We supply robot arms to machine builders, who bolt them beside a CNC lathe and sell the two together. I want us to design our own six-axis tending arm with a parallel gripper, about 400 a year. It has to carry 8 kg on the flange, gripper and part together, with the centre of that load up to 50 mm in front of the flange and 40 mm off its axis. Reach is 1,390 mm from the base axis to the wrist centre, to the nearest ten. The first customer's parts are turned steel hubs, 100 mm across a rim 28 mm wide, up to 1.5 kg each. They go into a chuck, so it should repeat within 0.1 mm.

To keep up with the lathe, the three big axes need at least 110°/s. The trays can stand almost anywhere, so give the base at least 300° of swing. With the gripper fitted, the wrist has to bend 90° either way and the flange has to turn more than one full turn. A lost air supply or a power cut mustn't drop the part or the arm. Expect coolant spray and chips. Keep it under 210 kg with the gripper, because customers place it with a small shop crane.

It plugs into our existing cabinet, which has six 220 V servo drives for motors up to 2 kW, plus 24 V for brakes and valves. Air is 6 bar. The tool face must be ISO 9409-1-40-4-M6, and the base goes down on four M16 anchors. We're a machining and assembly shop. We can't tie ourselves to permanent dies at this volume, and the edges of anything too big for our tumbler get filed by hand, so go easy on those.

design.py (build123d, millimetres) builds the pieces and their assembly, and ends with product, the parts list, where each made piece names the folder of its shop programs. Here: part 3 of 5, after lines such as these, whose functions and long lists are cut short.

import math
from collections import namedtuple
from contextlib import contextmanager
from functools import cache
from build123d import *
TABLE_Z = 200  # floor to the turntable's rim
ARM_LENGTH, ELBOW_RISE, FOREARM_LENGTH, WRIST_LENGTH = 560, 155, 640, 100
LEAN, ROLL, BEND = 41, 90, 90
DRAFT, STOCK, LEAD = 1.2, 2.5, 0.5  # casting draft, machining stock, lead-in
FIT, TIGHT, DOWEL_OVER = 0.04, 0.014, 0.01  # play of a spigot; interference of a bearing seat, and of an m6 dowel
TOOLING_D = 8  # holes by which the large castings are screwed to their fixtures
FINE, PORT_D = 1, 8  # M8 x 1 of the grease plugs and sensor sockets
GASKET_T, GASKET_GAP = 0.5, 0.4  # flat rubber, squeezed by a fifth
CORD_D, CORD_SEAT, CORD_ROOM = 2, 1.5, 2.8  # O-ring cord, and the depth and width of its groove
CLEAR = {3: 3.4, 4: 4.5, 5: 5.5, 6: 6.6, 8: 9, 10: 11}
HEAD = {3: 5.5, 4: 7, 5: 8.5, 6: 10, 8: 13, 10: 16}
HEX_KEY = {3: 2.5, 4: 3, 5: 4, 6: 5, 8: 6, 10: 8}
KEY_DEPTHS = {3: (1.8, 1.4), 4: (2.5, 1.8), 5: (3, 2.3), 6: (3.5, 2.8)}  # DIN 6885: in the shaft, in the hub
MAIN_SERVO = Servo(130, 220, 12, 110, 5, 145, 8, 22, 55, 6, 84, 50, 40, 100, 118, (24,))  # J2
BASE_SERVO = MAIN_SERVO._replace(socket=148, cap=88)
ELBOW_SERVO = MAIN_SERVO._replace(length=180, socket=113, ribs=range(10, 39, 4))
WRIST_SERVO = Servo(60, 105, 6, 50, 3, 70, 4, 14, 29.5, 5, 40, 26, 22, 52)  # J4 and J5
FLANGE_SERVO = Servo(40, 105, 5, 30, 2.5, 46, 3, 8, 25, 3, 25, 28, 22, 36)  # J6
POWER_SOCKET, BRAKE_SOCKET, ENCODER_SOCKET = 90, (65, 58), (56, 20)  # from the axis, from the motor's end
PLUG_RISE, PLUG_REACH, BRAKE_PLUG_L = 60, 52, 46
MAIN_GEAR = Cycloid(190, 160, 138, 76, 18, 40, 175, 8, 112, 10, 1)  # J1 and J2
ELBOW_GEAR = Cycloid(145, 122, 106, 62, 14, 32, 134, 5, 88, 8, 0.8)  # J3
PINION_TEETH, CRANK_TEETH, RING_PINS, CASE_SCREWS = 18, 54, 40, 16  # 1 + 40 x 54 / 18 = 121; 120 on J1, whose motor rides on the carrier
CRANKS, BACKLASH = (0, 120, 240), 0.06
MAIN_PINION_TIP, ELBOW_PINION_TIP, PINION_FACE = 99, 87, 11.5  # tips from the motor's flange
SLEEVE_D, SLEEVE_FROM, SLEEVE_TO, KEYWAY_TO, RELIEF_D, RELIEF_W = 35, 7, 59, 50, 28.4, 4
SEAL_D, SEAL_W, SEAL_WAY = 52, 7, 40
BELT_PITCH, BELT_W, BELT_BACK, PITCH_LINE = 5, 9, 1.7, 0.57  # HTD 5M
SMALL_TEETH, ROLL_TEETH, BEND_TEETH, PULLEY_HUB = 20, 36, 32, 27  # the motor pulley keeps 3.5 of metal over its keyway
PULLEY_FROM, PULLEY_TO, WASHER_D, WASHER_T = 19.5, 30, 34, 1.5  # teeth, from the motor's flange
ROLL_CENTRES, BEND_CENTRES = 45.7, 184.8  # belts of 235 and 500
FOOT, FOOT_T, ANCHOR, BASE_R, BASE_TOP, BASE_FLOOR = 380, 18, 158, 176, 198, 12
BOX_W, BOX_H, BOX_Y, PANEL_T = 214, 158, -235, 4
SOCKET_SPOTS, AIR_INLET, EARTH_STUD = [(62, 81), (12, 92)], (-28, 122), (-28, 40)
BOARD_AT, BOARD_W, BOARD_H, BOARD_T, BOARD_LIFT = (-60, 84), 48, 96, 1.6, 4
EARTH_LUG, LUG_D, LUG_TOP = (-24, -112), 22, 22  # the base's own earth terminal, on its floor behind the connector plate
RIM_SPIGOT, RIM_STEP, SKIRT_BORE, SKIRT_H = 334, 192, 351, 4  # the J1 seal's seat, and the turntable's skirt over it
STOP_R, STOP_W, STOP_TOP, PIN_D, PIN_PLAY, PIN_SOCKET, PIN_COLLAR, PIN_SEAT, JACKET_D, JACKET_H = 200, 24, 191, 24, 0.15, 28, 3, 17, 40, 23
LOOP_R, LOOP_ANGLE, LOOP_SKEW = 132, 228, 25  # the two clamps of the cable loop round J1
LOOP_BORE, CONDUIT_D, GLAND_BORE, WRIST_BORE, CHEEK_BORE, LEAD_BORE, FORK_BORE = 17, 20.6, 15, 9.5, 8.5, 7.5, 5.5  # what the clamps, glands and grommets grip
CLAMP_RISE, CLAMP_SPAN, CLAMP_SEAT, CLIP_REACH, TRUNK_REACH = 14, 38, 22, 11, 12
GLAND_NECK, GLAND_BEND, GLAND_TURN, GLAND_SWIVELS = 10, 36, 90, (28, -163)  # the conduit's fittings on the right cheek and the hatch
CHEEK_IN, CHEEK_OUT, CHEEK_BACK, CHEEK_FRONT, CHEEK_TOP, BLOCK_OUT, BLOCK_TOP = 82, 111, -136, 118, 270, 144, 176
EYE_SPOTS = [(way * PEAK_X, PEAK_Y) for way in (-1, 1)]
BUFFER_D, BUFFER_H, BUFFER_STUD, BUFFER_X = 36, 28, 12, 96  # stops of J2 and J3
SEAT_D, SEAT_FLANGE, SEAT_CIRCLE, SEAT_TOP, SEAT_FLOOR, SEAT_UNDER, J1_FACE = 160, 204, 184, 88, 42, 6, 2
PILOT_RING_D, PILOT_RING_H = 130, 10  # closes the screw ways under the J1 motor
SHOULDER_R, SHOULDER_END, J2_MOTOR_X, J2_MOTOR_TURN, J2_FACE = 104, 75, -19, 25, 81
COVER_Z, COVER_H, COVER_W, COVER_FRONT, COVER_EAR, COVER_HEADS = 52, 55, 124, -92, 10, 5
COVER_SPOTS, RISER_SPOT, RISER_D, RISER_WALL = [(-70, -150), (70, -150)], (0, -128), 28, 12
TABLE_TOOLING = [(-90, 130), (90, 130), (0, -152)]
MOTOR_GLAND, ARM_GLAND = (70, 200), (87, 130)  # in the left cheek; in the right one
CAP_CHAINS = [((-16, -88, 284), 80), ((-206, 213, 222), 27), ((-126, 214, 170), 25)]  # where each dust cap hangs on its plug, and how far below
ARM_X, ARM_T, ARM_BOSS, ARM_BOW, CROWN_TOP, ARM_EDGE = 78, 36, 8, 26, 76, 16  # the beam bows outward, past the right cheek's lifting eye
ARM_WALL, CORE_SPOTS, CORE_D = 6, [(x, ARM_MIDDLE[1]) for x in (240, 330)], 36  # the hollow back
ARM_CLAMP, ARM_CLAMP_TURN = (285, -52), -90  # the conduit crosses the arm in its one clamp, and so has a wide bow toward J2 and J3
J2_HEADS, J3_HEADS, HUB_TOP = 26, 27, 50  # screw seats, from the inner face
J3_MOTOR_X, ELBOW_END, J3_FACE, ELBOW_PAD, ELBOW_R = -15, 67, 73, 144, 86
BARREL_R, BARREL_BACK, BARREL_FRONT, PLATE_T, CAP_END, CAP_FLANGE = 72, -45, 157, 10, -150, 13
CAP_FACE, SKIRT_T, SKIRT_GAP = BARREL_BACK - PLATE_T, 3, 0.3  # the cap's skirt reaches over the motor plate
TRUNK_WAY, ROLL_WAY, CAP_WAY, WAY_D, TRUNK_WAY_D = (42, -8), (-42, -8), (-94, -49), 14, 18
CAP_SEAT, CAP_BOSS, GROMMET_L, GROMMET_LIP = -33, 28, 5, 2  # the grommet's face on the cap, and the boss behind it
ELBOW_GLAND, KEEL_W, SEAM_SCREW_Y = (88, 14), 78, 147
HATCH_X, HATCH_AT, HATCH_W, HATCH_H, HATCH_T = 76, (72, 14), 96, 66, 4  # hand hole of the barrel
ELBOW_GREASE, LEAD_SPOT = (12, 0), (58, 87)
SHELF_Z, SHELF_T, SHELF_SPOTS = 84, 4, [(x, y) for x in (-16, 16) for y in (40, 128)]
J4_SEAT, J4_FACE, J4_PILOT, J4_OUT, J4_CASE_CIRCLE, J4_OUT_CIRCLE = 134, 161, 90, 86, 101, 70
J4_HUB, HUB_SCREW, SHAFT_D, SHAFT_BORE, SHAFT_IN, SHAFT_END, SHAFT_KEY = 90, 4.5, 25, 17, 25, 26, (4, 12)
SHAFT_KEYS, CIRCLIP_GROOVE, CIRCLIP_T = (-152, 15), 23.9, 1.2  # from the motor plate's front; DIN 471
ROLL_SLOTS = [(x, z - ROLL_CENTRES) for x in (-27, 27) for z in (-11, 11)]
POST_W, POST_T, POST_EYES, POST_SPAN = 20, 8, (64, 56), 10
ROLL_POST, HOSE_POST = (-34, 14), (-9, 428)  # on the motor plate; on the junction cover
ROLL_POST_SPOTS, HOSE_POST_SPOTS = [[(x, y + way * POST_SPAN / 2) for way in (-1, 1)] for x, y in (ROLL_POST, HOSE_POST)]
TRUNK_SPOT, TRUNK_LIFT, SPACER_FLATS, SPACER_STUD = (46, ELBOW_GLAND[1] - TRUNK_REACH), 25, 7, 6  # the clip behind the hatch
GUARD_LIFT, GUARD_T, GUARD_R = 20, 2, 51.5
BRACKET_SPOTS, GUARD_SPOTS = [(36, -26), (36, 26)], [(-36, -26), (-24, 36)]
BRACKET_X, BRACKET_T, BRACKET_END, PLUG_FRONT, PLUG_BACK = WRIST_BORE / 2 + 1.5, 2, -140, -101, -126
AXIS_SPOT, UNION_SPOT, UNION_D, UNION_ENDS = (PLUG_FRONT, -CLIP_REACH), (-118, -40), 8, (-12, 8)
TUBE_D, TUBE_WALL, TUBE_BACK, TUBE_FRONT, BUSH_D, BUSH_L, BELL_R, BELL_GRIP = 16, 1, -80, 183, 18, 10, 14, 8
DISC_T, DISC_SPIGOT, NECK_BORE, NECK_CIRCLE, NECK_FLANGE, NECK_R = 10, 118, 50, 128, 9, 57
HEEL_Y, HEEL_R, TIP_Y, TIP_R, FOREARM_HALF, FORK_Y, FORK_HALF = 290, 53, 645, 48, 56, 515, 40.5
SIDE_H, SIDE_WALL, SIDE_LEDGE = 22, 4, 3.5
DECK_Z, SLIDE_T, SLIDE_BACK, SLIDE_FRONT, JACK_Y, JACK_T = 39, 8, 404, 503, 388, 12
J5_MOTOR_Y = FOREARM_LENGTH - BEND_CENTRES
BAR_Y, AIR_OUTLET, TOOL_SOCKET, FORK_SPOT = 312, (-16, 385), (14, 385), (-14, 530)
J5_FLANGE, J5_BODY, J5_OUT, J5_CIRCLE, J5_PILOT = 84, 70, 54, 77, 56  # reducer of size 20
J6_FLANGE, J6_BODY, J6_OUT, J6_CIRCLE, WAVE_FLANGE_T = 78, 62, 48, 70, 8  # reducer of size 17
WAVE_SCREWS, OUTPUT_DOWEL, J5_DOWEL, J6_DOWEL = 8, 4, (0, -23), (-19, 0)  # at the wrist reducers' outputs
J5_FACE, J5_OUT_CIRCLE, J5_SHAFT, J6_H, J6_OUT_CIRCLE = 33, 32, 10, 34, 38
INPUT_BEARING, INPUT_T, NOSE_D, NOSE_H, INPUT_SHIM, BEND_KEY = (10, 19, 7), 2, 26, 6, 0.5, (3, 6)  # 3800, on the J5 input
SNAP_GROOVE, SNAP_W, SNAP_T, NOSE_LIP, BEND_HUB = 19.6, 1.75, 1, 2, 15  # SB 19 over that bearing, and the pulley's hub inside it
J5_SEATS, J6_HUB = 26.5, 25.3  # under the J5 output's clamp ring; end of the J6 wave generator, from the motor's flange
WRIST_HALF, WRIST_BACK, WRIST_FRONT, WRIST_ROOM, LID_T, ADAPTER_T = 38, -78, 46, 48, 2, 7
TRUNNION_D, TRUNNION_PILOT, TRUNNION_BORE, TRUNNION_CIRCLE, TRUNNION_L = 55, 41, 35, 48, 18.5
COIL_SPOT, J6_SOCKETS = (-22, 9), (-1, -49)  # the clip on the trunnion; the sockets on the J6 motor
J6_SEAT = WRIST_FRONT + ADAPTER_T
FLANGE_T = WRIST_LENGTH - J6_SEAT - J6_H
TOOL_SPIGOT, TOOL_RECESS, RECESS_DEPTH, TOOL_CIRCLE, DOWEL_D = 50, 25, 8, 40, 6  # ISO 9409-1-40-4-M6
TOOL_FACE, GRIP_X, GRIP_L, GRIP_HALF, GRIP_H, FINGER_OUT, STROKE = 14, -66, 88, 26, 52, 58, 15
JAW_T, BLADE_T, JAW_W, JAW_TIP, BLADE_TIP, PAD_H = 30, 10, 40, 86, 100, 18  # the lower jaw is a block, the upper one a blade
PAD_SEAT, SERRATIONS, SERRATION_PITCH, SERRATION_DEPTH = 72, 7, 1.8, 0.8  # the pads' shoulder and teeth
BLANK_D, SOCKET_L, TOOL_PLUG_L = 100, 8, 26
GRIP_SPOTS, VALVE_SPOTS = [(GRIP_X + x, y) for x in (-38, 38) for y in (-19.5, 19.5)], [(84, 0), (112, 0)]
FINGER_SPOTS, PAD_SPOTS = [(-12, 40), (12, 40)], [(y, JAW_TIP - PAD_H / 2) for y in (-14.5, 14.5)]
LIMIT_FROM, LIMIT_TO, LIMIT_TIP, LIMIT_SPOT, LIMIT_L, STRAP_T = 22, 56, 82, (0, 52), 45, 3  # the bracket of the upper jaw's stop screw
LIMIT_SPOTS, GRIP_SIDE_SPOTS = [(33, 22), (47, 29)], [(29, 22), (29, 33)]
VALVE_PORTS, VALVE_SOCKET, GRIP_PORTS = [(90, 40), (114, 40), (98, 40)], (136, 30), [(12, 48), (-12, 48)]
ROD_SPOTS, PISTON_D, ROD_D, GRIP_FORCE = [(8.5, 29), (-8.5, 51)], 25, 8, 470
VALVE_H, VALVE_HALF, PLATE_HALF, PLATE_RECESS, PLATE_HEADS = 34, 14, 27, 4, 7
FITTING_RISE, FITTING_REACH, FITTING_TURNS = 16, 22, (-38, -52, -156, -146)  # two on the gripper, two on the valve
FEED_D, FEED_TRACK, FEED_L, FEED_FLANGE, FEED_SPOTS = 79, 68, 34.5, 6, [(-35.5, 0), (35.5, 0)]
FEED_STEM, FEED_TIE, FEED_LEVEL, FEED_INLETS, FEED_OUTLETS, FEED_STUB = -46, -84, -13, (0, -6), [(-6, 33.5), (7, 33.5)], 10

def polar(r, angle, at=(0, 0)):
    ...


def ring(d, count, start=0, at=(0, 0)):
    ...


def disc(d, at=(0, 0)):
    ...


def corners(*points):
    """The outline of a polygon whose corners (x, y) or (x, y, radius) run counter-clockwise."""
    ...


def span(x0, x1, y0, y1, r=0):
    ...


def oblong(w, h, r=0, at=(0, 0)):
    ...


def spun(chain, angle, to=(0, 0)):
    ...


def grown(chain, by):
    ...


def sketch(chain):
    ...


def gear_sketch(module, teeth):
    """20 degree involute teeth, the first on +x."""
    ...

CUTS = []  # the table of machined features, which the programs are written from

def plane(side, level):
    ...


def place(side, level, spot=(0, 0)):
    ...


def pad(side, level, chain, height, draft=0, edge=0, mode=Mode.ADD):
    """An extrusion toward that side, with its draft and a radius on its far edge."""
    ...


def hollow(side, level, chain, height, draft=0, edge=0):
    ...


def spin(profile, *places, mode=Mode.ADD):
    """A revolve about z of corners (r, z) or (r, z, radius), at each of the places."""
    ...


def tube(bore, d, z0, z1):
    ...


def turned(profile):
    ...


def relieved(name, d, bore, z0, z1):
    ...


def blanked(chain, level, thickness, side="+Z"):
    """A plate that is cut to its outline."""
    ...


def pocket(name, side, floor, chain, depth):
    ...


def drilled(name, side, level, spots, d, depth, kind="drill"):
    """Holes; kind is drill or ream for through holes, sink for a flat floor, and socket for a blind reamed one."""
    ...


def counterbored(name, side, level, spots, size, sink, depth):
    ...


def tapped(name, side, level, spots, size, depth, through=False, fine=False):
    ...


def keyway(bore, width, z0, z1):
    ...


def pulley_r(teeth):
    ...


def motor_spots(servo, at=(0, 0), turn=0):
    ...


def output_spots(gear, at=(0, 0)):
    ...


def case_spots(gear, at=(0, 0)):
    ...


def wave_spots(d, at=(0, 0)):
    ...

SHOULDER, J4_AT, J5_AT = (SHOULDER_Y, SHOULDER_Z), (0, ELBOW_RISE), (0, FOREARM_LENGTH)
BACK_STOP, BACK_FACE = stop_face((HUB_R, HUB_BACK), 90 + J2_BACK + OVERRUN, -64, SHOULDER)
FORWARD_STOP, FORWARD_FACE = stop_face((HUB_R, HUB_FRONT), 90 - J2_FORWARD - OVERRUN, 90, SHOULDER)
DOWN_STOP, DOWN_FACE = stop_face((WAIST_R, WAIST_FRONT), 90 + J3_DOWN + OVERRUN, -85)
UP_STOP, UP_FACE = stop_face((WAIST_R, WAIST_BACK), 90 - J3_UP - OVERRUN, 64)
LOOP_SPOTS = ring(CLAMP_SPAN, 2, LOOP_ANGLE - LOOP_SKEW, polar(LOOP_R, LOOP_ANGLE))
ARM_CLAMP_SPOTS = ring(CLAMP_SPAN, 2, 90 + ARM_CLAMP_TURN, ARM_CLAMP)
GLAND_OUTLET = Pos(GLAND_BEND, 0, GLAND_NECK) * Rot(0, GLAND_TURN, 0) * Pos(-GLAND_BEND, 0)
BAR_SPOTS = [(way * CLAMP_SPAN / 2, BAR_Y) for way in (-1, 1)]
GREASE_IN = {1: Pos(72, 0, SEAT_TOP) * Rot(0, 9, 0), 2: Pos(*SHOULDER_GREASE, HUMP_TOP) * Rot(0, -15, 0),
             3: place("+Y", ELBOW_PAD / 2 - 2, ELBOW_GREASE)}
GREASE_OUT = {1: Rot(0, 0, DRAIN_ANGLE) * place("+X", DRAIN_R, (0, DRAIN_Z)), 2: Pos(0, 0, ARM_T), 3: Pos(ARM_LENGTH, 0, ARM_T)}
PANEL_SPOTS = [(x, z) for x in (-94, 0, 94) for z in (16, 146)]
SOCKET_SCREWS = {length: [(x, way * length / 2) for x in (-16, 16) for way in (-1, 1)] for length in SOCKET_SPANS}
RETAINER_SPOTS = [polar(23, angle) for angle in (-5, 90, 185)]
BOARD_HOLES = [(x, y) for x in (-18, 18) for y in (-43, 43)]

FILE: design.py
def make_jaw_pad():
    """Hardened, hollowed to the blank's diameter and serrated, with a shoulder that presses the blank home in the chuck."""
    half, r, ledge = JAW_W / 2, BLANK_D / 2, BLANK_D / 2 - 6
    lip = math.sqrt((ledge + 2.05) ** 2 - (half - 2) ** 2)
    levels = [PAD_SEAT + (k + 0.5) * SERRATION_PITCH for k in range(SERRATIONS)]
    with BuildPart() as jaw_pad:
        blanked([(lip, 2 - half, 2), (FINGER_OUT - 2, 2 - half, 2), (FINGER_OUT - 2, half - 2, 2), (lip, half - 2, 2), (0, 0, -ledge)], JAW_TIP - PAD_H, PAD_H)
        pocket("seat", "+Z", PAD_SEAT, [(r - 17, -26, 8), (0, 0, r), (r - 17, 26, 8)], JAW_TIP - PAD_SEAT)
        spin([(r - 0.1, 0), (r + SERRATION_DEPTH, 0), (r - 0.1, (SERRATION_DEPTH + 0.1) * math.tan(math.radians(60)))],
             *[Pos(0, 0, z) for z in levels], mode=Mode.SUBTRACT)
        CUTS.append(dict(kind="serrate", name="serrations", side="+Z", level=PAD_SEAT, rises=[z - PAD_SEAT for z in levels],
                         spots=[(0, 0), *[polar(r + SERRATION_DEPTH, angle) for angle in (-35, 35)]]))
        tapped("screws", "+X", FINGER_OUT, PAD_SPOTS, 4, 6.5)
    return jaw_pad.part


# ================================================================ Bought: servo motors; z = 0 is the flange, the sockets look to -y
def frame(servo):
    """The motor's square section, with its corners relieved for the screws."""
    a, b, r = servo.side / 2, servo.flat / 2, servo.side / 50
    quarter = corners((a, -b, r), (a, b, r), (b, b, 2 * r), (b, a, r), (-b, a, r))[1:4]
    return [circle for k in range(4) for circle in spun(quarter, 90 * k)]


def cooling_grooves(r, places, width, z0, z1):
    """On the three sides that have no socket."""
    with BuildSketch(Plane.XY.offset(z0)) as grooves:
        with PolarLocations(r, 3, 0, 270):
            with Locations([(0, way * y) for y in places for way in (-1, 1)]):
                Rectangle(5, width)
    extrude(grooves.sketch, z1 - z0, mode=Mode.SUBTRACT)


def ribbed(servo, z0, z1):
    """A length of the motor's frame; the large ones have cooling ribs."""
    pad("+Z", z0, frame(servo), z1 - z0)
    if servo.ribs:
        cooling_grooves(servo.side / 2, servo.ribs, 2.2 if servo is ELBOW_SERVO else 3.5, z0 + 3, z1 - 3)


def socket_place(servo, socket):
    return place("-Y", -socket[0], (0, socket[1] - servo.length))


def make_stator(servo):
    back = servo.brake + servo.encoder - servo.length
    with BuildPart() as stator:
        pad("-Z", 0, oblong(servo.side, servo.side, servo.side / 13), servo.flange)
        turned([(0, 0), ((servo.pilot - FIT) / 2, 0), ((servo.pilot - FIT) / 2, servo.pilot_h, LEAD), (0, servo.pilot_h)])
        ribbed(servo, back, -servo.flange)
        if servo.side > 100:
            pad("-Y", -60, oblong(42, 42, 5, (0, servo.socket - servo.length)), POWER_SOCKET - 60, 0, 2)
            spin(tube(0, 24, 0, 12), socket_place(servo, (POWER_SOCKET, servo.socket)))
        if servo is FLANGE_SERVO:
            pad("-Y", -20, oblong(13, 14, 1, J6_SOCKETS), 3)  # sockets, under the trunnion's bore
        drilled("screw holes", "+Z", 0, motor_spots(servo), CLEAR[servo.screw], servo.flange)
        spin(tube(0, servo.shaft + 3.06, back, servo.pilot_h), mode=Mode.SUBTRACT)
        spin(tube(0, servo.side / 2 + 1, back + 7, -servo.flange - 4), mode=Mode.SUBTRACT)
    return stator.part


def make_brake(servo):
    back = servo.encoder - servo.length
    with BuildPart() as brake:
        ribbed(servo, back, back + servo.brake)
        if servo.side > 100:
            spin(tube(0, 12, 0, 8), socket_place(servo, BRAKE_SOCKET))
        spin(tube(0, servo.shaft + 4, back, back + servo.brake), mode=Mode.SUBTRACT)
        spin(tube(0, 0.7 * servo.side + 1, back + servo.brake - 10.2, back + servo.brake - 5.8), mode=Mode.SUBTRACT)
    return brake.part


def make_encoder(servo):
    back, r = -servo.length, servo.cap / 2
    with BuildPart() as encoder:
        if servo.side > 100:
            section = disc(servo.cap) if servo is BASE_SERVO else corners(*[(*p, 8) for p in ring(servo.cap + 8, 8, 22.5)])
            pad("-Z", back + servo.encoder, section, servo.encoder - 5, 5, 3)
            pad("-Z", back + 6, disc(servo.cap - 16), 6, 0, 2)
            pad("-Y", -34, oblong(36, 34, 4, (0, ENCODER_SOCKET[1] + back + 2)), ENCODER_SOCKET[0] - 34)
            spin(tube(0, 24, 0, 12), socket_place(servo, ENCODER_SOCKET))
        else:
            pad("-Z", back + servo.encoder, disc(servo.cap), servo.encoder, 0, 2)
        if servo is ELBOW_SERVO:
            cooling_grooves(r - 1.5, (4, 12), 4, back + 4, back + servo.encoder - 3)
        if servo is WRIST_SERVO:
            pad("+Z", back + 6, spun(span(15, r + 2, -11, 11, 1), -45), 10)  # socket
        spin(tube(0, r + 6, back + 8, back + servo.encoder), mode=Mode.SUBTRACT)
    return encoder.part


def make_rotor(servo):
    """Shaft with its key, magnets, brake disc and code disc."""
    back, r = servo.brake + servo.encoder - servo.length, servo.shaft / 2 - 0.01
    with BuildPart() as rotor:
        turned([(0, 0), (r, 0), (r, servo.shaft_l, LEAD), (0, servo.shaft_l)])
        spin(tube(0, servo.shaft + 3, 12 - servo.length, servo.pilot_h + 1))
        spin(tube(0, servo.side / 2, back + 8, -servo.flange - 5))
        spin(tube(0, 0.7 * servo.side, back - 10, back - 6))
        spin(tube(0, servo.cap / 2 + 3, 12 - servo.length, 14 - servo.length))
        pad("+X", 0, [(0, z, servo.key / 2 - 0.01) for z in (13, min(servo.shaft_l - 4, KEYWAY_TO - 7))], r + servo.key - KEY_DEPTHS[servo.key][0])
        tapped("end screw", "+Z", servo.shaft_l, [(0, 0)], min(servo.screw, 5), 10 if servo is FLANGE_SERVO else 16)
    return rotor.part


def make_angled_plug():
    """MS3108 style: coupling nut, elbow and cable clamp; the cable leaves along +x."""
    with BuildPart() as plug:
        spin([(0, 0), (16, 0, 1), (16, 8), (17, 9), (17, 21), (13, 24), (13, 27), (15.5, 28), (15.5, 41), (12.5, 44), (12.5, PLUG_RISE - 14), (0, PLUG_RISE - 14)])
        revolve(plane("+Z", PLUG_RISE - 14) * sketch(disc(25)), Axis((14, 0, PLUG_RISE - 14), (0, 1, 0)), 90)
        spin([(0, 14), (12.5, 14), (12.5, 20), (15.5, 22), (15.5, 38), (11, 41), (10, PLUG_REACH), (0, PLUG_REACH)], place("+X", 0, (0, PLUG_RISE)))
        pad("+X", PLUG_REACH - 9, oblong(11, 34, 3, (0, PLUG_RISE)), 8)  # saddle of the clamp
        spin(tube(0, 24, 0, 13), mode=Mode.SUBTRACT)
    return plug.part


def make_brake_plug():
    with BuildPart() as plug:
        spin([(6, 0), (8, 0), (8, 14), (6.5, 16), (6.5, BRAKE_PLUG_L - 8), (7.5, BRAKE_PLUG_L - 7), (7.5, BRAKE_PLUG_L, 2), (0, BRAKE_PLUG_L), (0, 9), (6, 9)])
    return plug.part

# ================================================================ Cycloidal reducers, bought; z = 0 is the output's face
def crank_r(gear):
    return gear.module * (PINION_TEETH + CRANK_TEETH) / 2


def make_reducer_case(gear):
    bore, r = gear.carrier / 2 + 0.03, (gear.spigot - FIT) / 2
    with BuildPart() as case:
        turned([(bore, 4 - gear.length), (r, 4 - gear.length, 1), (r, -gear.seat), (gear.flange / 2, -gear.seat, LEAD), (gear.flange / 2, -gear.top, LEAD),
                (r, -gear.top), (r, -6, 1), (bore, -6), (bore, -16), (bore + 2, -16), (bore + 2, 16 - gear.length), (bore, 16 - gear.length)])
        spin(tube(gear.spigot - 3.2, gear.spigot, -gear.seat - 7.4, -gear.seat - 4.6), mode=Mode.SUBTRACT)  # O-ring groove
        drilled("screw holes", "+Z", -gear.top, case_spots(gear), CLEAR[gear.case_screw], gear.seat - gear.top)
    return case.part


def make_reducer_carrier(gear):
    r, cranks = (gear.carrier - FIT) / 2, [polar(crank_r(gear), a) for a in CRANKS]
    with BuildPart() as carrier:
        turned([(19, -gear.length), (r, -gear.length, 1), (r, 16.05 - gear.length), (r + 2, 16.05 - gear.length), (r + 2, -16.05), (r, -16.05), (r, 0, LEAD), (19, 0)])
        drilled("gear rooms", "+Z", 0, cranks, gear.module * (CRANK_TEETH + 4), 13)
        drilled("crank bearings", "+Z", -13, cranks, 12.06, gear.length - 16)
        drilled("eccentrics", "+Z", -23.9, cranks, 18, 20.2)
        tapped("output screws", "+Z", 0, output_spots(gear), gear.out_screw, 2 * gear.out_screw)
    return carrier.part


def make_reducer_crank(gear):
    with BuildPart() as crank:
        extrude(Pos(0, 0, -12) * Rot(0, 0, 180 / CRANK_TEETH) * gear_sketch(gear.module, CRANK_TEETH), 10, dir=(0, 0, 1))
        spin(tube(0, 12, 4 - gear.length, -1))
        for z, throw in ((-34, 1.3), (-44, -1.3)):
            pad("+Z", z, disc(15, (throw, 0)), 10)
    return crank.part


def pinion(gear, tip):
    """An input pinion, keyed on the motor's shaft; z = 0 is the motor's flange."""
    bore, neck, top = MAIN_SERVO.shaft / 2, gear.module * (PINION_TEETH / 2 - 1.5), gear.module * (PINION_TEETH / 2 + 1)
    teeth_from = tip - PINION_FACE
    with BuildPart() as part:
        turned([(bore, SLEEVE_FROM, LEAD), (SLEEVE_D / 2, SLEEVE_FROM, LEAD), (SLEEVE_D / 2, SLEEVE_TO, 3), (top, SLEEVE_TO), (top, tip),
                (CLEAR[5] / 2, tip), (CLEAR[5] / 2, MAIN_SERVO.shaft_l), (bore, MAIN_SERVO.shaft_l)])
        spin(tube(2 * neck, 2 * top + 2, SLEEVE_TO, tip), mode=Mode.SUBTRACT)  # room for the hob to run out
        CUTS.append(dict(kind="neck", name="neck", side=None, d=2 * neck, z0=SLEEVE_TO, z1=teeth_from))
        extrude(Pos(0, 0, teeth_from) * gear_sketch(gear.module, PINION_TEETH), PINION_FACE, dir=(0, 0, 1))
        spin(tube(0, CLEAR[5], teeth_from, tip), mode=Mode.SUBTRACT)
        relieved("keyway's relief", RELIEF_D, 2 * bore, KEYWAY_TO, KEYWAY_TO + RELIEF_W)  # the keyway's tool runs out here, and sheds its chip
        keyway(MAIN_SERVO.shaft, MAIN_SERVO.key, SLEEVE_FROM, KEYWAY_TO + 2)
    return part.part


def make_main_pinion():
    return pinion(MAIN_GEAR, MAIN_PINION_TIP)


def make_elbow_pinion():
    return pinion(ELBOW_GEAR, ELBOW_PINION_TIP)


# ================================================================ Strain wave units with crossed-roller bearings, bought
# z = 0 is the face on the input side. Each is a circular spline, a flexspline cup with the output, and a wave generator.
Wave = namedtuple("Wave", "cup rim height out out_circle out_screw out_depth bore dowel")
ROLL_WAVE = Wave(62, -16, J4_FACE - J4_SEAT, J4_OUT, J4_OUT_CIRCLE, 5, 9, SHAFT_BORE, None)
BEND_WAVE = Wave(51, 2.5, FOREARM_HALF - J5_FACE, J5_OUT, J5_OUT_CIRCLE, 4, 9, 0, J5_DOWEL)
FLANGE_WAVE = Wave(42, 1, J6_H, J6_OUT, J6_OUT_CIRCLE, 3, 8, 0, J6_DOWEL)


def flexspline_outside(wave, play):
    cup, out = wave.cup / 2 + play, (wave.out - FIT) / 2 + play
    if wave is ROLL_WAVE:
        return [(cup, wave.rim - play), (cup, -play), (38 + play, -play), (38 + play, 7 + play), (35 + play, 7 + play), (35 + play, 11), (out, 11), (out, wave.height)]
    return [(cup, wave.rim - play), (cup, 11 - play), (out + 3, 11 - play), (out + 3, 17 + play), (out, 17 + play), (out, wave.height)]


def make_circular_spline(wave):
    with BuildPart() as case:
        if wave is ROLL_WAVE:
            turned([(18.03, -20), ((J4_PILOT - FIT) / 2, -20, LEAD), ((J4_PILOT - FIT) / 2, 0), (55, 0), (55, 10, LEAD), (18.03, 10)])
            drilled("screw holes", "+Z", 10, ring(J4_CASE_CIRCLE, 12, 15), CLEAR[4], 10)
        else:
            flange, body, spots = (J5_FLANGE, J5_BODY, wave_spots(J5_CIRCLE)) if wave is BEND_WAVE else (J6_FLANGE, J6_BODY, ring(J6_CIRCLE, 6))
            mouth, r = wave.cup / 2 + 0.05, (body - FIT) / 2
            turned([(mouth, 0), (flange / 2, 0), (flange / 2, WAVE_FLANGE_T), (r, WAVE_FLANGE_T), (r, wave.height - 3, LEAD), (mouth, wave.height - 3)])
            drilled("screw holes", "+Z", WAVE_FLANGE_T, spots, CLEAR[4], WAVE_FLANGE_T)
        if wave is BEND_WAVE:
            spin(tube(0, J5_PILOT, 0, 2.2), mode=Mode.SUBTRACT)
        if wave is FLANGE_WAVE:
            spin(tube(50, 54 - FIT, -2, 0))  # pilot
        outside = flexspline_outside(wave, 0.05)
        spin([(0, outside[0][1]), *outside, (0, wave.height)], mode=Mode.SUBTRACT)
    return case.part


def make_flexspline(wave):
    outside, floor = flexspline_outside(wave, 0), wave.height - wave.out_depth - 3
    with BuildPart() as cup:
        turned([(wave.cup / 2 - 1, outside[0][1]), *outside[:-1], (*outside[-1], LEAD), (wave.bore / 2, wave.height), (wave.bore / 2, floor), (wave.cup / 2 - 1, floor)])
        tapped("output screws", "+Z", wave.height, wave_spots(wave.out_circle), wave.out_screw, wave.out_depth)
        if wave.dowel:
            drilled("dowel hole", "+Z", wave.height, [wave.dowel], OUTPUT_DOWEL + DOWEL_OVER, 6)
    return cup.part


def make_wave_generator(wave):
    cam = wave.cup - 2.1
    with BuildPart() as generator:
        if wave is ROLL_WAVE:
            hub = J4_HUB - J4_SEAT
            spin(tube(SHAFT_BORE, 36, hub, 12))
            spin(tube(30, cam, -15.9, -4))
            spin(tube(0, SHAFT_D, hub, hub + SHAFT_IN + 1), mode=Mode.SUBTRACT)
            keyway(SHAFT_D, SHAFT_KEY[0], hub, hub + SHAFT_IN)
            tapped("set screw", "+Y", 18, [(0, hub + HUB_SCREW)], 4, 6, through=True)
        elif wave is BEND_WAVE:
            r, end, collar = J5_SHAFT / 2 - 0.005, FOREARM_HALF - DECK_Z - WRIST_SERVO.shaft_l, INPUT_BEARING[2] - NOSE_H
            key_w, key_l = BEND_KEY
            turned([(0, end), (r, end, LEAD), (r, collar), (6.5, collar), (6.5, wave.rim + 0.1), (cam / 2, wave.rim + 0.1), (cam / 2, 10), (0, 10)])
            hollow("+X", J5_SHAFT / 2 - KEY_DEPTHS[key_w][0], span(-key_w / 2, key_w / 2, end, end + key_l), key_w)
            tapped("end screw", "-Z", end, [(0, 0)], 4, 10)
        else:
            hub = [z - ADAPTER_T - 3 for z in (FLANGE_SERVO.pilot_h + 1, J6_HUB)]
            spin(tube(FLANGE_SERVO.shaft, 16, *hub))
            spin(tube(12, cam, wave.rim + 0.1, 10))
            keyway(FLANGE_SERVO.shaft, FLANGE_SERVO.key, *hub)
    return generator.part


# ================================================================ Bought: standard parts
@cache
def make_screw(size, length, standard="ISO4762"):
    tip = [(0, -length), (size / 2, -length, 0.12 * min(size, 5))]
    with BuildPart() as screw:
        if standard == "ISO7380":
            top, key = 0.55 * size, HEX_KEY[size] - 0.5
            turned([*tip, (size / 2, 0), (0.95 * size, 0), (0.95 * size, 0.1 * size), (0.75 * size, 0.35 * size), (0.42 * size, top), (0, top)])
        elif standard == "ISO4026":
            top, key = 0, size / 2
            turned([*tip, (size / 2, 0), (0, 0)])
        else:
            top, key = size, HEX_KEY[size]
            turned([*tip, (size / 2, 0), (HEAD[size] / 2, 0), (HEAD[size] / 2, top, size / 12), (0, top)])
        with BuildSketch(Plane.XY.offset(top)):
            RegularPolygon(key / 2, 6, major_radius=False)
        extrude(amount=-0.55 * (top or size), mode=Mode.SUBTRACT)
    return screw.part


def make_ring(bore, d, width, chamfer=0):
    """A washer, standoff, dowel or bearing ring."""
    with BuildPart() as part:
        turned([(r, z, chamfer) if r and chamfer else (r, z) for r, z in tube(bore, d, 0, width)])
    return part.part


def hexagon(flats):
    return corners(*ring(flats / math.cos(math.radians(30)), 6))


def make_nut(size, flats, height):
    with BuildPart() as nut:
        pad("+Z", 0, hexagon(flats), height)
        hollow("+Z", 0, disc(size), height)
    return nut.part


def make_spacer(length):
    with BuildPart() as spacer:
        pad("+Z", 0, hexagon(SPACER_FLATS), length)
        pad("-Z", 0, disc(4), SPACER_STUD)
        tapped("screw", "+Z", length, [(0, 0)], 4, 10)
    return spacer.part


def make_inner_ring(bearing):
    return make_ring(bearing[0], bearing[0] + 3.8, bearing[2], 0.3)


def make_outer_ring(bearing):
    return make_ring(bearing[0] + 3.9, bearing[1], bearing[2], 0.3)


def make_o_ring(bore):
    with BuildPart() as o_ring:
        Torus((bore + CORD_D) / 2, CORD_D / 2)
    return o_ring.part


def make_lip_seal():
    r, lip = SEAL_D / 2, SLEEVE_D / 2
    with BuildPart() as seal:
        spin([(lip + 2, 0), (r, 0), (r, SEAL_W), (r - 2, SEAL_W), (r - 2, 2), (lip + 3, 2), (lip + 2, 6), (lip, 6), (lip, 5)])
    return seal.part


def make_face_seal():
    with BuildPart() as seal:
        lip = BARREL_FRONT - J4_FACE - 0.5  # pressed against the barrel's mouth
        spin([(DISC_SPIGOT / 2 - 1.3, -3), (BARREL_R - 7, -3), (BARREL_R - 4, lip), (BARREL_R - 0.5, lip),
              (BARREL_R - 0.5, 0), (DISC_SPIGOT / 2 - 1.3, 0)])  # stretched over its spigot
    return seal.part


def make_rim_seal():
    """V-ring, stretched over the base's rim; its lip is pressed against the turntable"""
    r, lip = RIM_SPIGOT / 2 - 0.7, TABLE_Z - RIM_STEP + 0.5
    with BuildPart() as seal:
        spin([(r, 0), (r + 5.5, 0), (r + 5.5, 4), (r + 3, 4.5), (r + 7, lip - 1), (r + 7, lip), (r + 5.5, lip), (r, 5)])
    return seal.part


def make_belt(teeth, centres):
    """The large pulley is at the origin and the motor toward -y; only the belt's back is drawn, without its teeth"""
    pulleys = [(0, 0, pulley_r(teeth)), (0, -centres, pulley_r(SMALL_TEETH))]
    with BuildPart() as belt:
        pad("+Z", PULLEY_FROM + 0.75, grown(pulleys, BELT_BACK), BELT_W)
        hollow("+Z", PULLEY_FROM, pulleys, BELT_W + 2)
    return belt.part


def make_shaft_key():
    width, length = SHAFT_KEY
    with BuildPart() as key:
        pad("+Y", 0, [(0, way * (length - width) / 2, width / 2) for way in (-1, 1)], width)
    return key.part


def make_bend_key():
    width, length = BEND_KEY
    with BuildPart() as key:
        pad("+X", 0, span(-width / 2, width / 2, -length, 0), width)
    return key.part


def make_circlip():
    """DIN 471; its two eyes are left off"""
    with BuildPart() as circlip:
        spin(tube(CIRCLIP_GROOVE, 29.5, 0, CIRCLIP_T))
        hollow("+Z", 0, span(0, 20, -1.5, 1.5), CIRCLIP_T)
    return circlip.part


def make_snap_ring():
    with BuildPart() as snap_ring:
        spin(tube(SNAP_GROOVE - 2 * SNAP_W, SNAP_GROOVE, 0, SNAP_T))
        hollow("+Z", 0, span(0, SNAP_GROOVE, -2, 2), SNAP_T)
    return snap_ring.part


def make_lifting_eye():
    """DIN 580 M10; its shim is chosen so that it is tight with its ring along the cheek, within 12 degrees."""
    with BuildPart() as eye:
        turned([(0, -17), (5, -17, 0.6), (5, 0), (12.5, 0), (12.5, 3), (7, 9), (0, 9)])
        with Locations(place("+X", 0, (0, 23))):
            Torus(17.5, 5)
    return eye.part


def make_buffer():
    """Polyurethane, bonded to a steel plate with a stud; drawn as one"""
    with BuildPart() as buffer:
        spin([(0, -BUFFER_STUD), (4, -BUFFER_STUD, 0.6), (4, 0), (BUFFER_D / 2, 0), (BUFFER_D / 2, 3), (BUFFER_D / 2 - 1.5, BUFFER_H, 3), (0, BUFFER_H)])
    return buffer.part


def make_bung():
    """Shuts a tooling hole."""
    with BuildPart() as bung:
        spin([(0, -7), (TOOLING_D / 2 + 0.25, -7, 1), (TOOLING_D / 2 + 0.25, 0, 0.5), (0, 0)])
    return bung.part


def make_core_plug():
    """DIN 443 cup."""
    r = (CORE_D + FIT) / 2
    with BuildPart() as plug:
        spin([(0, -7), (r, -7, 2), (r, 0), (r - 1.2, 0), (r - 1.2, -5.8, 0.8), (0, -5.8)])
    return plug.part


def make_dust_cap():
    """Covers a motor's socket while its plug is off; it hangs on its chain."""
    with BuildPart() as cap:
        spin([(0, -6), (12, -6), (12, -21), (15, -21, 1), (15, -4, 2), (2.5, -4), (2.5, 0, 1), (0, 0)])
    return cap.part


def make_grease_plug(size=PORT_D):
    with BuildPart() as plug:
        turned([(0, -8), (size / 2, -8, 0.6), (size / 2, 0, LEAD), (0, 0)])  # its 1:16 taper is drawn straight
        hollow("-Z", 0, hexagon(size / 2), 4)
    return plug.part


def make_gland(size, bore, mouth):
    with BuildPart() as gland:
        spin([(0, -8), (size / 2, -8), (size / 2, 1), (size / 2 + 2.5, 1), (size / 2 + 2.5, 20, 2), (0, 20)])
        pad("+Z", 0, corners(*ring(1.2 * size + 5.5, 6)), 5)
        spin(tube(0, bore, -8, 2), mode=Mode.SUBTRACT)
        spin(tube(0, mouth, 2, 20), mode=Mode.SUBTRACT)
    return gland.part


def make_angled_gland():
    """An angled conduit fitting on a swivelling M20 nipple; the conduit leans toward +x."""
    way = sketch(disc(GLAND_BORE))
    with BuildPart() as gland:
        spin(tube(GLAND_BORE, 20, -8, GLAND_NECK))
        extrude(sketch(corners(*ring(29.5, 6))) - way, 5, dir=(0, 0, 1))
        revolve(plane("+Z", GLAND_NECK) * (sketch(disc(20)) - way), Axis((GLAND_BEND, 0, GLAND_NECK), (0, 1, 0)), GLAND_TURN)
        spin([(GLAND_BORE / 2, 0), (12.5, 0), (12.5, 20, 1.5), (CONDUIT_D / 2, 20), (CONDUIT_D / 2, 2), (GLAND_BORE / 2, 2)], GLAND_OUTLET)
    return gland.part


def make_grommet(bore, length, hole=WAY_D):
    r = hole / 2
    with BuildPart() as grommet:
        spin([(bore / 2, -length), (r - 0.5, -length), (r + 0.25, 1 - length), (r + 0.25, 0), (r + 2, 0), (r + 2, GROMMET_LIP, 1), (bore / 2, GROMMET_LIP)])
    return grommet.part


def make_cable_clamp(bore):
    """One half of a split clamp; the cable runs along x."""
    with BuildPart() as clamp:
        pad("-Z", CLAMP_RISE, oblong(14, CLAMP_SPAN + 14, 6), CLAMP_RISE)
        hollow("+X", -7, disc(bore, (0, CLAMP_RISE)), 14)
        counterbored("screw holes", "-Z", 0, [(0, -CLAMP_SPAN / 2), (0, CLAMP_SPAN / 2)], 5, 2 * CLAMP_RISE - CLAMP_SEAT, CLAMP_RISE)
    return clamp.part


def make_clip(bore, reach=CLIP_REACH):
    """A P-clip; its screw is on the z axis, and the cable runs along x."""
    middle = (reach, bore / 2 + 1.5)
    with BuildPart() as clip:
        pad("+Z", 0, corners((-5, -5, 4), (5, -5, 4), (5, reach), (-5, reach)), 3)
        pad("+X", -5, disc(bore + 2.9, middle), 10)
        hollow("+X", -5, disc(bore, middle), 10)
        drilled("screw hole", "+Z", 3, [(0, 0)], CLEAR[4], 3)
    return clip.part


def make_base_socket(length):
    """Heavy-duty bulkhead housing with its insert."""
    with BuildPart() as socket:
        pad("+Z", 0, oblong(43, length + 10, 4), 4)
        pad("+Z", 4, oblong(43, length - 10, 6), 24)
        hollow("+Z", 12, oblong(36, length - 17, 4), 16)
        pad("-Z", 0, oblong(34, length - 20, 3), 14)
        drilled("screw holes", "+Z", 4, SOCKET_SCREWS[length], CLEAR[4], 4)
    return socket.part


def make_air_union():
    with BuildPart() as union:
        spin([(1.25, -12), (2, -12), (2, -5), (3, -5), (3, 0), (5.5, 0), (5.5, 16, 1), (1.25, 16)])
        pad("+Z", 0, corners(*ring(13.8, 6)), 5)
        spin(tube(0, 2.5, 0, 5), mode=Mode.SUBTRACT)
    return union.part


def make_elbow_union():
    """Bulkhead union; z = 0 is the face under its nut."""
    with BuildPart() as union:
        spin(tube(0, UNION_D, *UNION_ENDS))
        pad("+Z", BRACKET_T, hexagon(10), 4)
        spin(tube(0, 2.5, *UNION_ENDS), mode=Mode.SUBTRACT)
    return union.part


def make_tool_socket():
    with BuildPart() as socket:
        spin(tube(0, 8, -8, 10))
        pad("+Z", 0, corners(*ring(13.8, 6)), 3)
    return socket.part


def make_tool_plug():
    """M8 plug; z = 0 is the socket's mouth."""
    with BuildPart() as plug:
        spin([(4, -6), (5.2, -6), (5.2, 4), (4.5, 5), (4.5, 18), (3.2, TOOL_PLUG_L), (0, TOOL_PLUG_L), (0, 1), (4, 1)])
    return plug.part


def make_feed_rotor():
    """The feed-through's inner ring, centred on the flange's 50 h8 spigot; its seals and slip rings are left out"""
    spigot, bore, track, r = TOOL_SPIGOT / 2, J6_BODY / 2 + 0.3, (FEED_TRACK - 2 * FIT) / 2, FEED_D / 2
    with BuildPart() as rotor:
        turned([(bore, -FEED_L), (track, -FEED_L), (track, -FEED_FLANGE), (r, -FEED_FLANGE, LEAD), (r, 0, LEAD), (spigot, 0), (spigot, -3.5), (bore, -3.5)])
        spin(tube(2 * bore, FEED_TRACK + 3, -28, -24))  # bearing
        for spot, d in zip(FEED_OUTLETS, (10, 7)):
            pad("+Z", 0, disc(d, spot), FEED_STUB, 0, 1)
        drilled("push-in port", "+Z", FEED_STUB, FEED_OUTLETS[:1], 4, FEED_STUB)
        tapped("tool plate", "+Z", 0, FEED_SPOTS, 4, FEED_FLANGE, through=True)
    return rotor.part


def make_feed_stator():
    """The feed-through's outer ring; a fork over the head of a reducer screw keeps it from turning, and the hose is tied to its tongue."""
    track, r = FEED_TRACK / 2, FEED_D / 2
    with BuildPart() as stator:
        turned([(track, -FEED_L), (r, -FEED_L, LEAD), (r, -FEED_FLANGE - 0.3, LEAD), (track, -FEED_FLANGE - 0.3)])
        spin(tube(0, FEED_TRACK + 3.1, -28.05, -23.95), mode=Mode.SUBTRACT)
        for step in (-9, 9):
            pad("-Z", 1 - FEED_L, disc(4, polar(36.8, 90 + step)), 4.5)
        pad("-X", 3 - r, oblong(22, 12, 5.5, (0, FEED_LEVEL)), 3 - r - FEED_STEM)
        pad("-X", FEED_STEM + 5, span(0, 9, FEED_LEVEL + 5.2, FEED_LEVEL + 8, 1), FEED_STEM - FEED_TIE + 10)
        drilled("push-in port", "-X", FEED_STEM, [(FEED_INLETS[0], FEED_LEVEL)], 4, 8)
    return stator.part


def make_elbow_fitting(knob):
    """Swivelling push-in elbow: with a knob, a throttle; without, the check valve that keeps the jaws shut when the air fails; needle and poppet are left out"""
    with BuildPart() as fitting:
        spin([(0, -4), (2.5, -4), (2.5, 0), (4, 0), (4, 5), (5.5, 5, 0.5), (5.5, 23, 1), (0, 23)])
        if knob:
            spin([(0, 23), (2, 23), (2, 25), (4, 25, 0.5), (4, 29, 0.5), (0, 29)])
        pad("+Z", 0, hexagon(9), 4)
        spin([(0, 0), (4.5, 0), (4.5, 7), (5.7, 9), (5.7, FITTING_REACH - 3, 1), (4, FITTING_REACH - 3), (4, FITTING_REACH - 1.5), (5.5, FITTING_REACH - 1.5),
              (5.5, FITTING_REACH), (0, FITTING_REACH)], place("+X", 0, (0, FITTING_RISE)))
        spin(tube(0, 4, -2, FITTING_REACH), place("+X", 0, (0, FITTING_RISE)), mode=Mode.SUBTRACT)
        spin(tube(0, 2.5, -4, FITTING_RISE), mode=Mode.SUBTRACT)
    return fitting.part


def make_gripper_body():
    """Wide-opening parallel gripper; x runs from its middle."""
    rod, bore, half = ROD_D / 2 + 0.03, PISTON_D / 2 + 0.03, GRIP_L / 2
    with BuildPart() as body:
        pad("+X", -half, span(-GRIP_HALF, GRIP_HALF, TOOL_FACE, TOOL_FACE + GRIP_H, 2), GRIP_L)
        for way in (-1, 1):
            for y, z in ROD_SPOTS:
                spin([(0, -40), (rod, -40), (rod, 1), (bore, 1), (bore, 10 + STROKE), (rod, 10 + STROKE), (rod, half), (0, half)],
                     place("+X" if way > 0 else "-X", 0, (way * y, z)), mode=Mode.SUBTRACT)
            tapped("side mounting holes", "+Y" if way > 0 else "-Y", way * GRIP_HALF, GRIP_SIDE_SPOTS, 4, 8)
            hollow("+X", -half, oblong(6, 4, 0, (way * GRIP_HALF, TOOL_FACE + GRIP_H - 8)), GRIP_L)  # switch groove
        tapped("ports", "-Y", -GRIP_HALF, GRIP_PORTS, 5, 4.5)
        counterbored("screw holes", "+Z", TOOL_FACE + GRIP_H, [(x - GRIP_X, y) for x, y in GRIP_SPOTS], 5, 6, GRIP_H)
    return body.part


def make_gripper_finger():
    with BuildPart() as finger:
        pad("-X", FINGER_OUT, span(-22, 22, TOOL_FACE + 2, TOOL_FACE + GRIP_H, 3), FINGER_OUT - GRIP_L / 2 - 1)
        for spot in ROD_SPOTS:
            spin(tube(0, ROD_D, -36, GRIP_L / 2 + 2), place("+X", 0, spot))
            spin(tube(0, PISTON_D, 2, 10), place("+X", 0, spot))
        tapped("jaw screws", "+X", FINGER_OUT, FINGER_SPOTS, 5, 9.5)
    return finger.part


def make_valve():
    with BuildPart() as valve:
        pad("+Z", TOOL_FACE, span(74, 122, -VALVE_HALF, VALVE_HALF, 2), VALVE_H)
        pad("+Z", TOOL_FACE + 2, span(122, 148, -12, 12, 4), 46, 0, 3)  # solenoid
        tapped("ports A and B", "-Y", -VALVE_HALF, VALVE_PORTS[:2], 5, 5)
        tapped("inlet", "+Y", VALVE_HALF, VALVE_PORTS[2:], 5, 5)
        spin([(0, 0), (5, 0), (4, 14, 2), (0, 14)], *[place("+Y", VALVE_HALF, (x, 25)) for x in (86, 110)])  # silencers
        spin(tube(0, 8, 0, SOCKET_L), place("+Y", 12, VALVE_SOCKET))  # M8 socket
        drilled("screw holes", "+Z", TOOL_FACE + VALVE_H, VALVE_SPOTS, CLEAR[4], VALVE_H)
    return valve.part


def make_blank():
    """The turned hub that the gripper carries."""
    back = PAD_SEAT
    with BuildPart() as blank:
        turned([(9, back), (BLANK_D / 2, back, 1), (BLANK_D / 2, back + 28, 2), (42, back + 28), (42, back + 32, 1), (36, back + 32, 1),
                (36, back + 12), (16, back + 12), (16, back + 30, 1), (9, back + 30, 1)])
    return blank.part


# ================================================================ Where the links and units stand
TABLE = Pos(0, 0, TABLE_Z)
J2 = TABLE * Pos(0, *SHOULDER)
ARM = J2 * place("+X", ARM_X) * Rot(0, 0, 90 + LEAN)
ELBOW = J2 * Pos(0, *polar(ARM_LENGTH, 90 + LEAN))
FORE = ELBOW * Pos(0, 0, ELBOW_RISE)
WRIST = FORE * Pos(*J5_AT) * Rot(0, 0, BEND)
TOOL = WRIST * place("+Y", WRIST_LENGTH) * Rot(0, 0, 90)
GROUND = Location()
PANEL, HATCH = place("-Y", BOX_Y - GASKET_GAP), FORE * place("+X", HATCH_X + GASKET_GAP)
BOARD = place("+Y", BOX_Y - GASKET_GAP + BOARD_LIFT, BOARD_AT)
MOTOR = {1: TABLE * place("-Z", SEAT_TOP), 2: J2 * place("+X", J2_MOTOR_X) * Rot(0, 0, J2_MOTOR_TURN), 3: ELBOW * place("+X", J3_MOTOR_X),
         4: FORE * place("-Y", BARREL_BACK + SLIDE_T, (0, -ROLL_CENTRES)) * Rot(0, 0, 180), 5: FORE * Pos(0, J5_MOTOR_Y, DECK_Z),
         6: WRIST * place("+Y", WRIST_FRONT - 3)}
ROTOR = {**MOTOR, 2: ARM * Pos(0, 0, J2_MOTOR_X - ARM_X), 3: ARM * Pos(ARM_LENGTH, 0, J3_MOTOR_X - ARM_X)}
SERVO = {1: BASE_SERVO, 2: MAIN_SERVO, 3: ELBOW_SERVO, 4: WRIST_SERVO, 5: WRIST_SERVO, 6: FLANGE_SERVO}
CASE = {1: TABLE * Pos(0, 0, J1_FACE), 2: J2 * place("+X", J2_FACE), 3: ELBOW * place("+X", J3_FACE),
        4: FORE * place("+Y", J4_SEAT), 5: FORE * place("-Z", FOREARM_HALF, J5_AT), 6: WRIST * place("+Y", J6_SEAT)}
CARRIER = {1: CASE[1], 2: ARM * Pos(0, 0, J2_FACE - ARM_X), 3: ARM * Pos(ARM_LENGTH, 0, J3_FACE - ARM_X)}
GEAR = {1: MAIN_GEAR, 2: MAIN_GEAR, 3: ELBOW_GEAR}
CRANK = {k: [CARRIER[k] * Rot(0, 0, angle) * Pos(crank_r(GEAR[k]), 0) for angle in CRANKS] for k in GEAR}
O_RING = {k: CASE[k] * Pos(0, 0, -GEAR[k].seat - 6) for k in GEAR}
LIP_SEALS = [MOTOR[1] * Pos(0, 0, SEAT_TOP - SEAT_FLOOR), MOTOR[2] * Pos(0, 0, 6), MOTOR[3] * Pos(0, 0, 6)]
GREASE_PLUGS = [on * at * Pos(0, 0, 1) for on, at in zip((TABLE, TABLE, ELBOW, ARM, ARM), (*GREASE_IN.values(), GREASE_OUT[2], GREASE_OUT[3]))]
STOP_PIN = TABLE * place("-Z", 1 - SKIRT_H, (0, STOP_R))
BUFFERS = [TABLE * BACK_STOP, TABLE * FORWARD_STOP, ELBOW * UP_STOP, ELBOW * DOWN_STOP]
BUNGS = [TABLE * Pos(*spot, level) for spot, level in zip(TABLE_TOOLING, (20, 20, COVER_Z))]
DUST_CAPS = [TABLE * Pos(x, y, z - drop) for (x, y, z), drop in CAP_CHAINS]
ROLL_DRIVE, BEND_DRIVE = FORE * place("-Y", BARREL_BACK), FORE * Pos(*J5_AT, DECK_Z)
ROLL_BELT, BEND_INPUT = ROLL_DRIVE * Pos(0, 0, -SLIDE_T), FORE * Pos(*J5_AT, FOREARM_HALF)
BELLS = [FORE * place("-Y", TUBE_BACK), FORE * place("+Y", TUBE_FRONT)]
OUTPUT_DOWELS = [WRIST * Pos(*J5_DOWEL, J5_FACE - 6), TOOL * Pos(*J6_DOWEL, -FLANGE_T - 6)]
CAP, LID = FORE * place("-Y", CAP_FACE - GASKET_GAP), WRIST * place("-Y", WRIST_BACK - GASKET_GAP)
ROLL_DISC, TRUNNION = FORE * place("+Y", J4_FACE), WRIST * place("-Z", 1 - WRIST_HALF)
SIDE_COVERS = [FORE * place("+Z", FOREARM_HALF + GASKET_GAP), FORE * place("-Z", -FOREARM_HALF - GASKET_GAP)]
GASKETS = [at * Pos(0, 0, -GASKET_GAP) for at in SIDE_COVERS]
JAWS = [TOOL * Pos(GRIP_X, 0) * Rot(0, 0, turn) for turn in (0, 180)]
EYES = [TABLE * Pos(*spot, CHEEK_TOP) for spot in EYE_SPOTS]
PLUG_TURNS = {1: (0, 0), 2: (-160, 180), 3: (-70, -50)}  # the ways in which the power and encoder cables leave
POWER_PLUG = {k: MOTOR[k] * socket_place(SERVO[k], (POWER_SOCKET, SERVO[k].socket)) * Rot(0, 0, PLUG_TURNS[k][0]) for k in PLUG_TURNS}
ENCODER_PLUG = {k: MOTOR[k] * socket_place(SERVO[k], ENCODER_SOCKET) * Rot(0, 0, PLUG_TURNS[k][1]) for k in PLUG_TURNS}
BRAKE_PLUG = {k: MOTOR[k] * socket_place(SERVO[k], BRAKE_SOCKET) for k in PLUG_TURNS}
LOOP_CLAMPS = [Pos(*polar(LOOP_R, LOOP_ANGLE), z) * Rot(0, 0, LOOP_ANGLE - LOOP_SKEW - 90) * Rot(flip, 0, 0) for z, flip in ((BASE_FLOOR, 0), (TABLE_Z, 180))]
CONDUIT_CLAMP = ARM * Pos(*ARM_CLAMP, CROWN_TOP) * Rot(0, 0, ARM_CLAMP_TURN)
CONDUIT_GLANDS = [at * Rot(0, 0, turn) for at, turn in zip((TABLE * place("+X", CHEEK_OUT, ARM_GLAND), HATCH * Pos(*ELBOW_GLAND, HATCH_T)), GLAND_SWIVELS)]
WRIST_CLAMP = FORE * place("-Z", CLAMP_RISE, (0, BAR_Y)) * Rot(0, 0, 90)
LEAD_CLIP = ELBOW * place("-X", 1 - KEEL_W / 2, LEAD_SPOT) * Rot(0, 0, 180)
GUARD, BRACKET = ROLL_DRIVE * Pos(0, 0, PLATE_T + GUARD_LIFT), FORE * place("+X", BRACKET_X)
AXIS_CLIP, TRUNK_SPACER = BRACKET * place("-Z", 0, AXIS_SPOT), HATCH * place("-Z", 0, TRUNK_SPOT)
TRUNK_CLIP = TRUNK_SPACER * Pos(0, 0, TRUNK_LIFT)

UNDERSIDE = -FOREARM_HALF - GASKET_GAP - SIDE_H
POSTS = [FORE * at * Rot(0, -90, 0) for at in (Pos(ROLL_POST[0], BARREL_BACK, ROLL_POST[1]), Pos(*HOSE_POST, UNDERSIDE) * Rot(-90, 0, 0))]
POST_CLIP, LOOP_CLIP = [at * Pos(0, eye, POST_T / 2) * Rot(0, 0, turn) for at, eye, turn in zip(POSTS, POST_EYES, (90, 186))]
FORK_CLIPS = [at * Rot(0, 0, -90) for at in (FORE * place("-Z", -FOREARM_HALF, FORK_SPOT), TRUNNION * Pos(*COIL_SPOT, TRUNNION_L))]
CHEEK_GLAND, RISER = TABLE * place("-X", -CHEEK_OUT, MOTOR_GLAND), TABLE * Pos(*RISER_SPOT, COVER_Z)
GROMMETS = [*[ROLL_DRIVE * Pos(*way, PLATE_T - GROMMET_LIP) for way in (TRUNK_WAY, ROLL_WAY)], FORE * Pos(0, -GASKET_GAP) * place("-X", CAP_SEAT, CAP_WAY)]
EARTHS = [PANEL * place("-Z", 0, EARTH_STUD), Pos(*EARTH_LUG, LUG_TOP)]
PILOT_RING = TABLE * Pos(0, 0, SEAT_TOP - PILOT_RING_H)
UNIONS = [PANEL * Pos(*AIR_INLET, PANEL_T), FORE * place("-Z", UNDERSIDE, AIR_OUTLET)]
SIGNAL_OUTLET = FORE * place("-Z", UNDERSIDE, TOOL_SOCKET)
LEAD_SOCKETS = {"Tool socket": Pos(0, 0, 10), "Valve": place("+Y", 12 + SOCKET_L, VALVE_SOCKET)}
TOOL_PLUGS = [on * at for on, at in zip((SIGNAL_OUTLET, TOOL), LEAD_SOCKETS.values())]
CHECK_VALVE = TOOL * place("+Y", VALVE_HALF, VALVE_PORTS[2])
FITTING_MOUTH = place("+X", FITTING_REACH, (0, FITTING_RISE))
FITTINGS = [at * Rot(0, 0, turn) for at, turn in zip([JAWS[0] * place("-Y", -GRIP_HALF, port) for port in GRIP_PORTS]
                                                     + [TOOL * place("-Y", -VALVE_HALF, port) for port in VALVE_PORTS[:2]], FITTING_TURNS)]
STRAPS = [TOOL * place("-Y", level) for level in (-GRIP_HALF, GRIP_HALF + STRAP_T)]
BASE_SOCKETS = [PANEL * Pos(*spot, PANEL_T) for spot in SOCKET_SPOTS]
PULLEY_ENDS = [at * Pos(0, 0, PULLEY_TO) for at in (MOTOR[4], MOTOR[5], BEND_DRIVE)]


def halves(*clamps):
    return [at * half for at in clamps for half in (Location(), place("-Z", 2 * CLAMP_RISE))]


def seats(on, side, level, spots=((0, 0),)):
    return [on * place(side, level, spot) for spot in spots]


def motor_screws(k):
    return seats(MOTOR[k], "-Z", -SERVO[k].flange, motor_spots(SERVO[k]))


# Cap screws are class 12.9, and all but the earth screws, which bear on bare metal, go in with thread locker;
# J1's output screws get 50 N m, for the aluminium under their heads.
# Flange sealant closes the reducers' output faces, the motor flanges, the pinion screws' heads, the J4 motor plate, the hose post and the J6 adapter.
Screws = namedtuple("Screws", "body size length places standard", defaults=["ISO4762"])
SCREWS = {
    "Panel screw": Screws("base", 5, 12, seats(PANEL, "+Z", PANEL_T, PANEL_SPOTS)),
    "Socket screw": Screws("base", 4, 8, [at for on, spots in zip(BASE_SOCKETS, SOCKET_SCREWS.values()) for at in seats(on, "+Z", 4, spots)]),
    "Board screw": Screws("base", 3, 8, seats(BOARD, "+Z", BOARD_T, BOARD_HOLES)),
    "Earth screw": Screws("base", 5, 12, seats(EARTHS[0], "+Z", 1)),
    "Base earth screw": Screws("base", 5, 12, seats(EARTHS[1], "+Z", 1)),
    "Base clamp screw": Screws("base", 5, 30, seats(GROUND, "+Z", BASE_FLOOR + CLAMP_SEAT, LOOP_SPOTS)),
    "J1 case screw": Screws("base", 8, 35, seats(CASE[1], "+Z", -MAIN_GEAR.top, case_spots(MAIN_GEAR))),
    "J1 output screw": Screws("turntable", 10, 55, seats(TABLE, "+Z", SEAT_FLOOR - 2, output_spots(MAIN_GEAR))),
    "Seat screw": Screws("turntable", 8, 20, seats(TABLE, "-Z", SEAT_UNDER + 9, ring(SEAT_CIRCLE, 12, 15))),
    "Stop screw": Screws("turntable", 8, 55, seats(STOP_PIN, "+Z", PIN_SEAT)),
    "Table clamp screw": Screws("turntable", 5, 30, seats(TABLE, "-Z", -CLAMP_SEAT, LOOP_SPOTS)),
    "Cable cover screw": Screws("turntable", 5, 16, seats(TABLE, "+Z", COVER_Z + COVER_HEADS, COVER_SPOTS)),
    "J1 motor screw": Screws("turntable", 8, 25, motor_screws(1)),
    "J1 pinion screw": Screws("J1 rotor", 5, 55, seats(ROTOR[1], "+Z", MAIN_PINION_TIP)),
    "J2 case screw": Screws("turntable", 8, 35, seats(CASE[2], "+Z", -MAIN_GEAR.top, case_spots(MAIN_GEAR))),
    "J2 output screw": Screws("lower arm", 10, 40, seats(ARM, "+Z", J2_HEADS, output_spots(MAIN_GEAR))),
    "J2 motor screw": Screws("turntable", 8, 25, motor_screws(2)),
    "J2 pinion screw": Screws("J2 rotor", 5, 55, seats(ROTOR[2], "+Z", MAIN_PINION_TIP)),
    "Arm clamp screw": Screws("lower arm", 5, 30, seats(ARM, "+Z", CROWN_TOP + CLAMP_SEAT, ARM_CLAMP_SPOTS)),
    "J3 case screw": Screws("elbow", 5, 30, seats(CASE[3], "+Z", -ELBOW_GEAR.top, case_spots(ELBOW_GEAR))),
    "J3 output screw": Screws("lower arm", 8, 45, seats(ARM, "+Z", J3_HEADS, output_spots(ELBOW_GEAR, (ARM_LENGTH, 0)))),
    "J3 motor screw": Screws("elbow", 8, 25, motor_screws(3)),
    "J3 pinion screw": Screws("J3 rotor", 5, 45, seats(ROTOR[3], "+Z", ELBOW_PINION_TIP)),
    "Lead clip screw": Screws("elbow", 4, 8, seats(LEAD_CLIP, "+Z", 3)),
    "Post clip screw": Screws("elbow", 4, 10, seats(POST_CLIP, "+Z", 3)),
    "Axis clip screw": Screws("elbow", 4, 6, seats(AXIS_CLIP, "+Z", 3)),
    "Trunk clip screw": Screws("elbow", 4, 10, seats(TRUNK_CLIP, "+Z", 3)),
    "Loop clip screw": Screws("forearm", 4, 10, seats(LOOP_CLIP, "+Z", 3)),
    "Fork clip screw": Screws("forearm", 4, 10, seats(FORK_CLIPS[0], "+Z", 3)),
    "Coil clip screw": Screws("wrist", 4, 10, seats(FORK_CLIPS[1], "+Z", 3), "ISO7380"),
    "Feed-through screw": Screws("flange", 4, 12, seats(TOOL, "+Z", PLATE_HEADS, FEED_SPOTS)),
    "Wrist clamp screw": Screws("forearm", 5, 30, seats(FORE, "-Z", CLAMP_RISE - CLAMP_SEAT, BAR_SPOTS)),
    "Shelf screw": Screws("elbow", 6, 12, seats(FORE, "+Z", SHELF_Z + SHELF_T, SHELF_SPOTS)),
    "J4 case screw": Screws("elbow", 4, 20, seats(CASE[4], "+Z", 10, ring(J4_CASE_CIRCLE, 12, 15))),
    "J4 output screw": Screws("forearm", 5, 12, seats(ROLL_DISC, "+Z", DISC_T - 5.5, wave_spots(J4_OUT_CIRCLE))),
    "J4 motor screw": Screws("elbow", 4, 12, motor_screws(4)),
    "J4 pulley screw": Screws("J4 rotor", 4, 10, seats(PULLEY_ENDS[0], "+Z", WASHER_T), "ISO7380"),
    "Hub set screw": Screws("J4 input", 4, 6, seats(FORE, "+X", SHAFT_D / 2 - 1 + 6, [(J4_HUB + HUB_SCREW, 0)]), "ISO4026"),
    "Roll slide screw": Screws("elbow", 4, 16, seats(ROLL_DRIVE, "+Z", PLATE_T + 0.8, ROLL_SLOTS)),
    "Retainer screw": Screws("elbow", 3, 8, seats(ROLL_DRIVE, "-Z", -2, RETAINER_SPOTS)),
    "Post screw": Screws("elbow", 4, 16, seats(ROLL_DRIVE, "+Z", PLATE_T - 5, ROLL_POST_SPOTS)),
    "Hose post screw": Screws("forearm", 4, 14, seats(FORE, "+Z", UNDERSIDE + SIDE_WALL, HOSE_POST_SPOTS)),
    "Guard screw": Screws("elbow", 4, 10, seats(GUARD, "+Z", GUARD_T + BRACKET_T, BRACKET_SPOTS) + seats(GUARD, "+Z", GUARD_T, GUARD_SPOTS)),
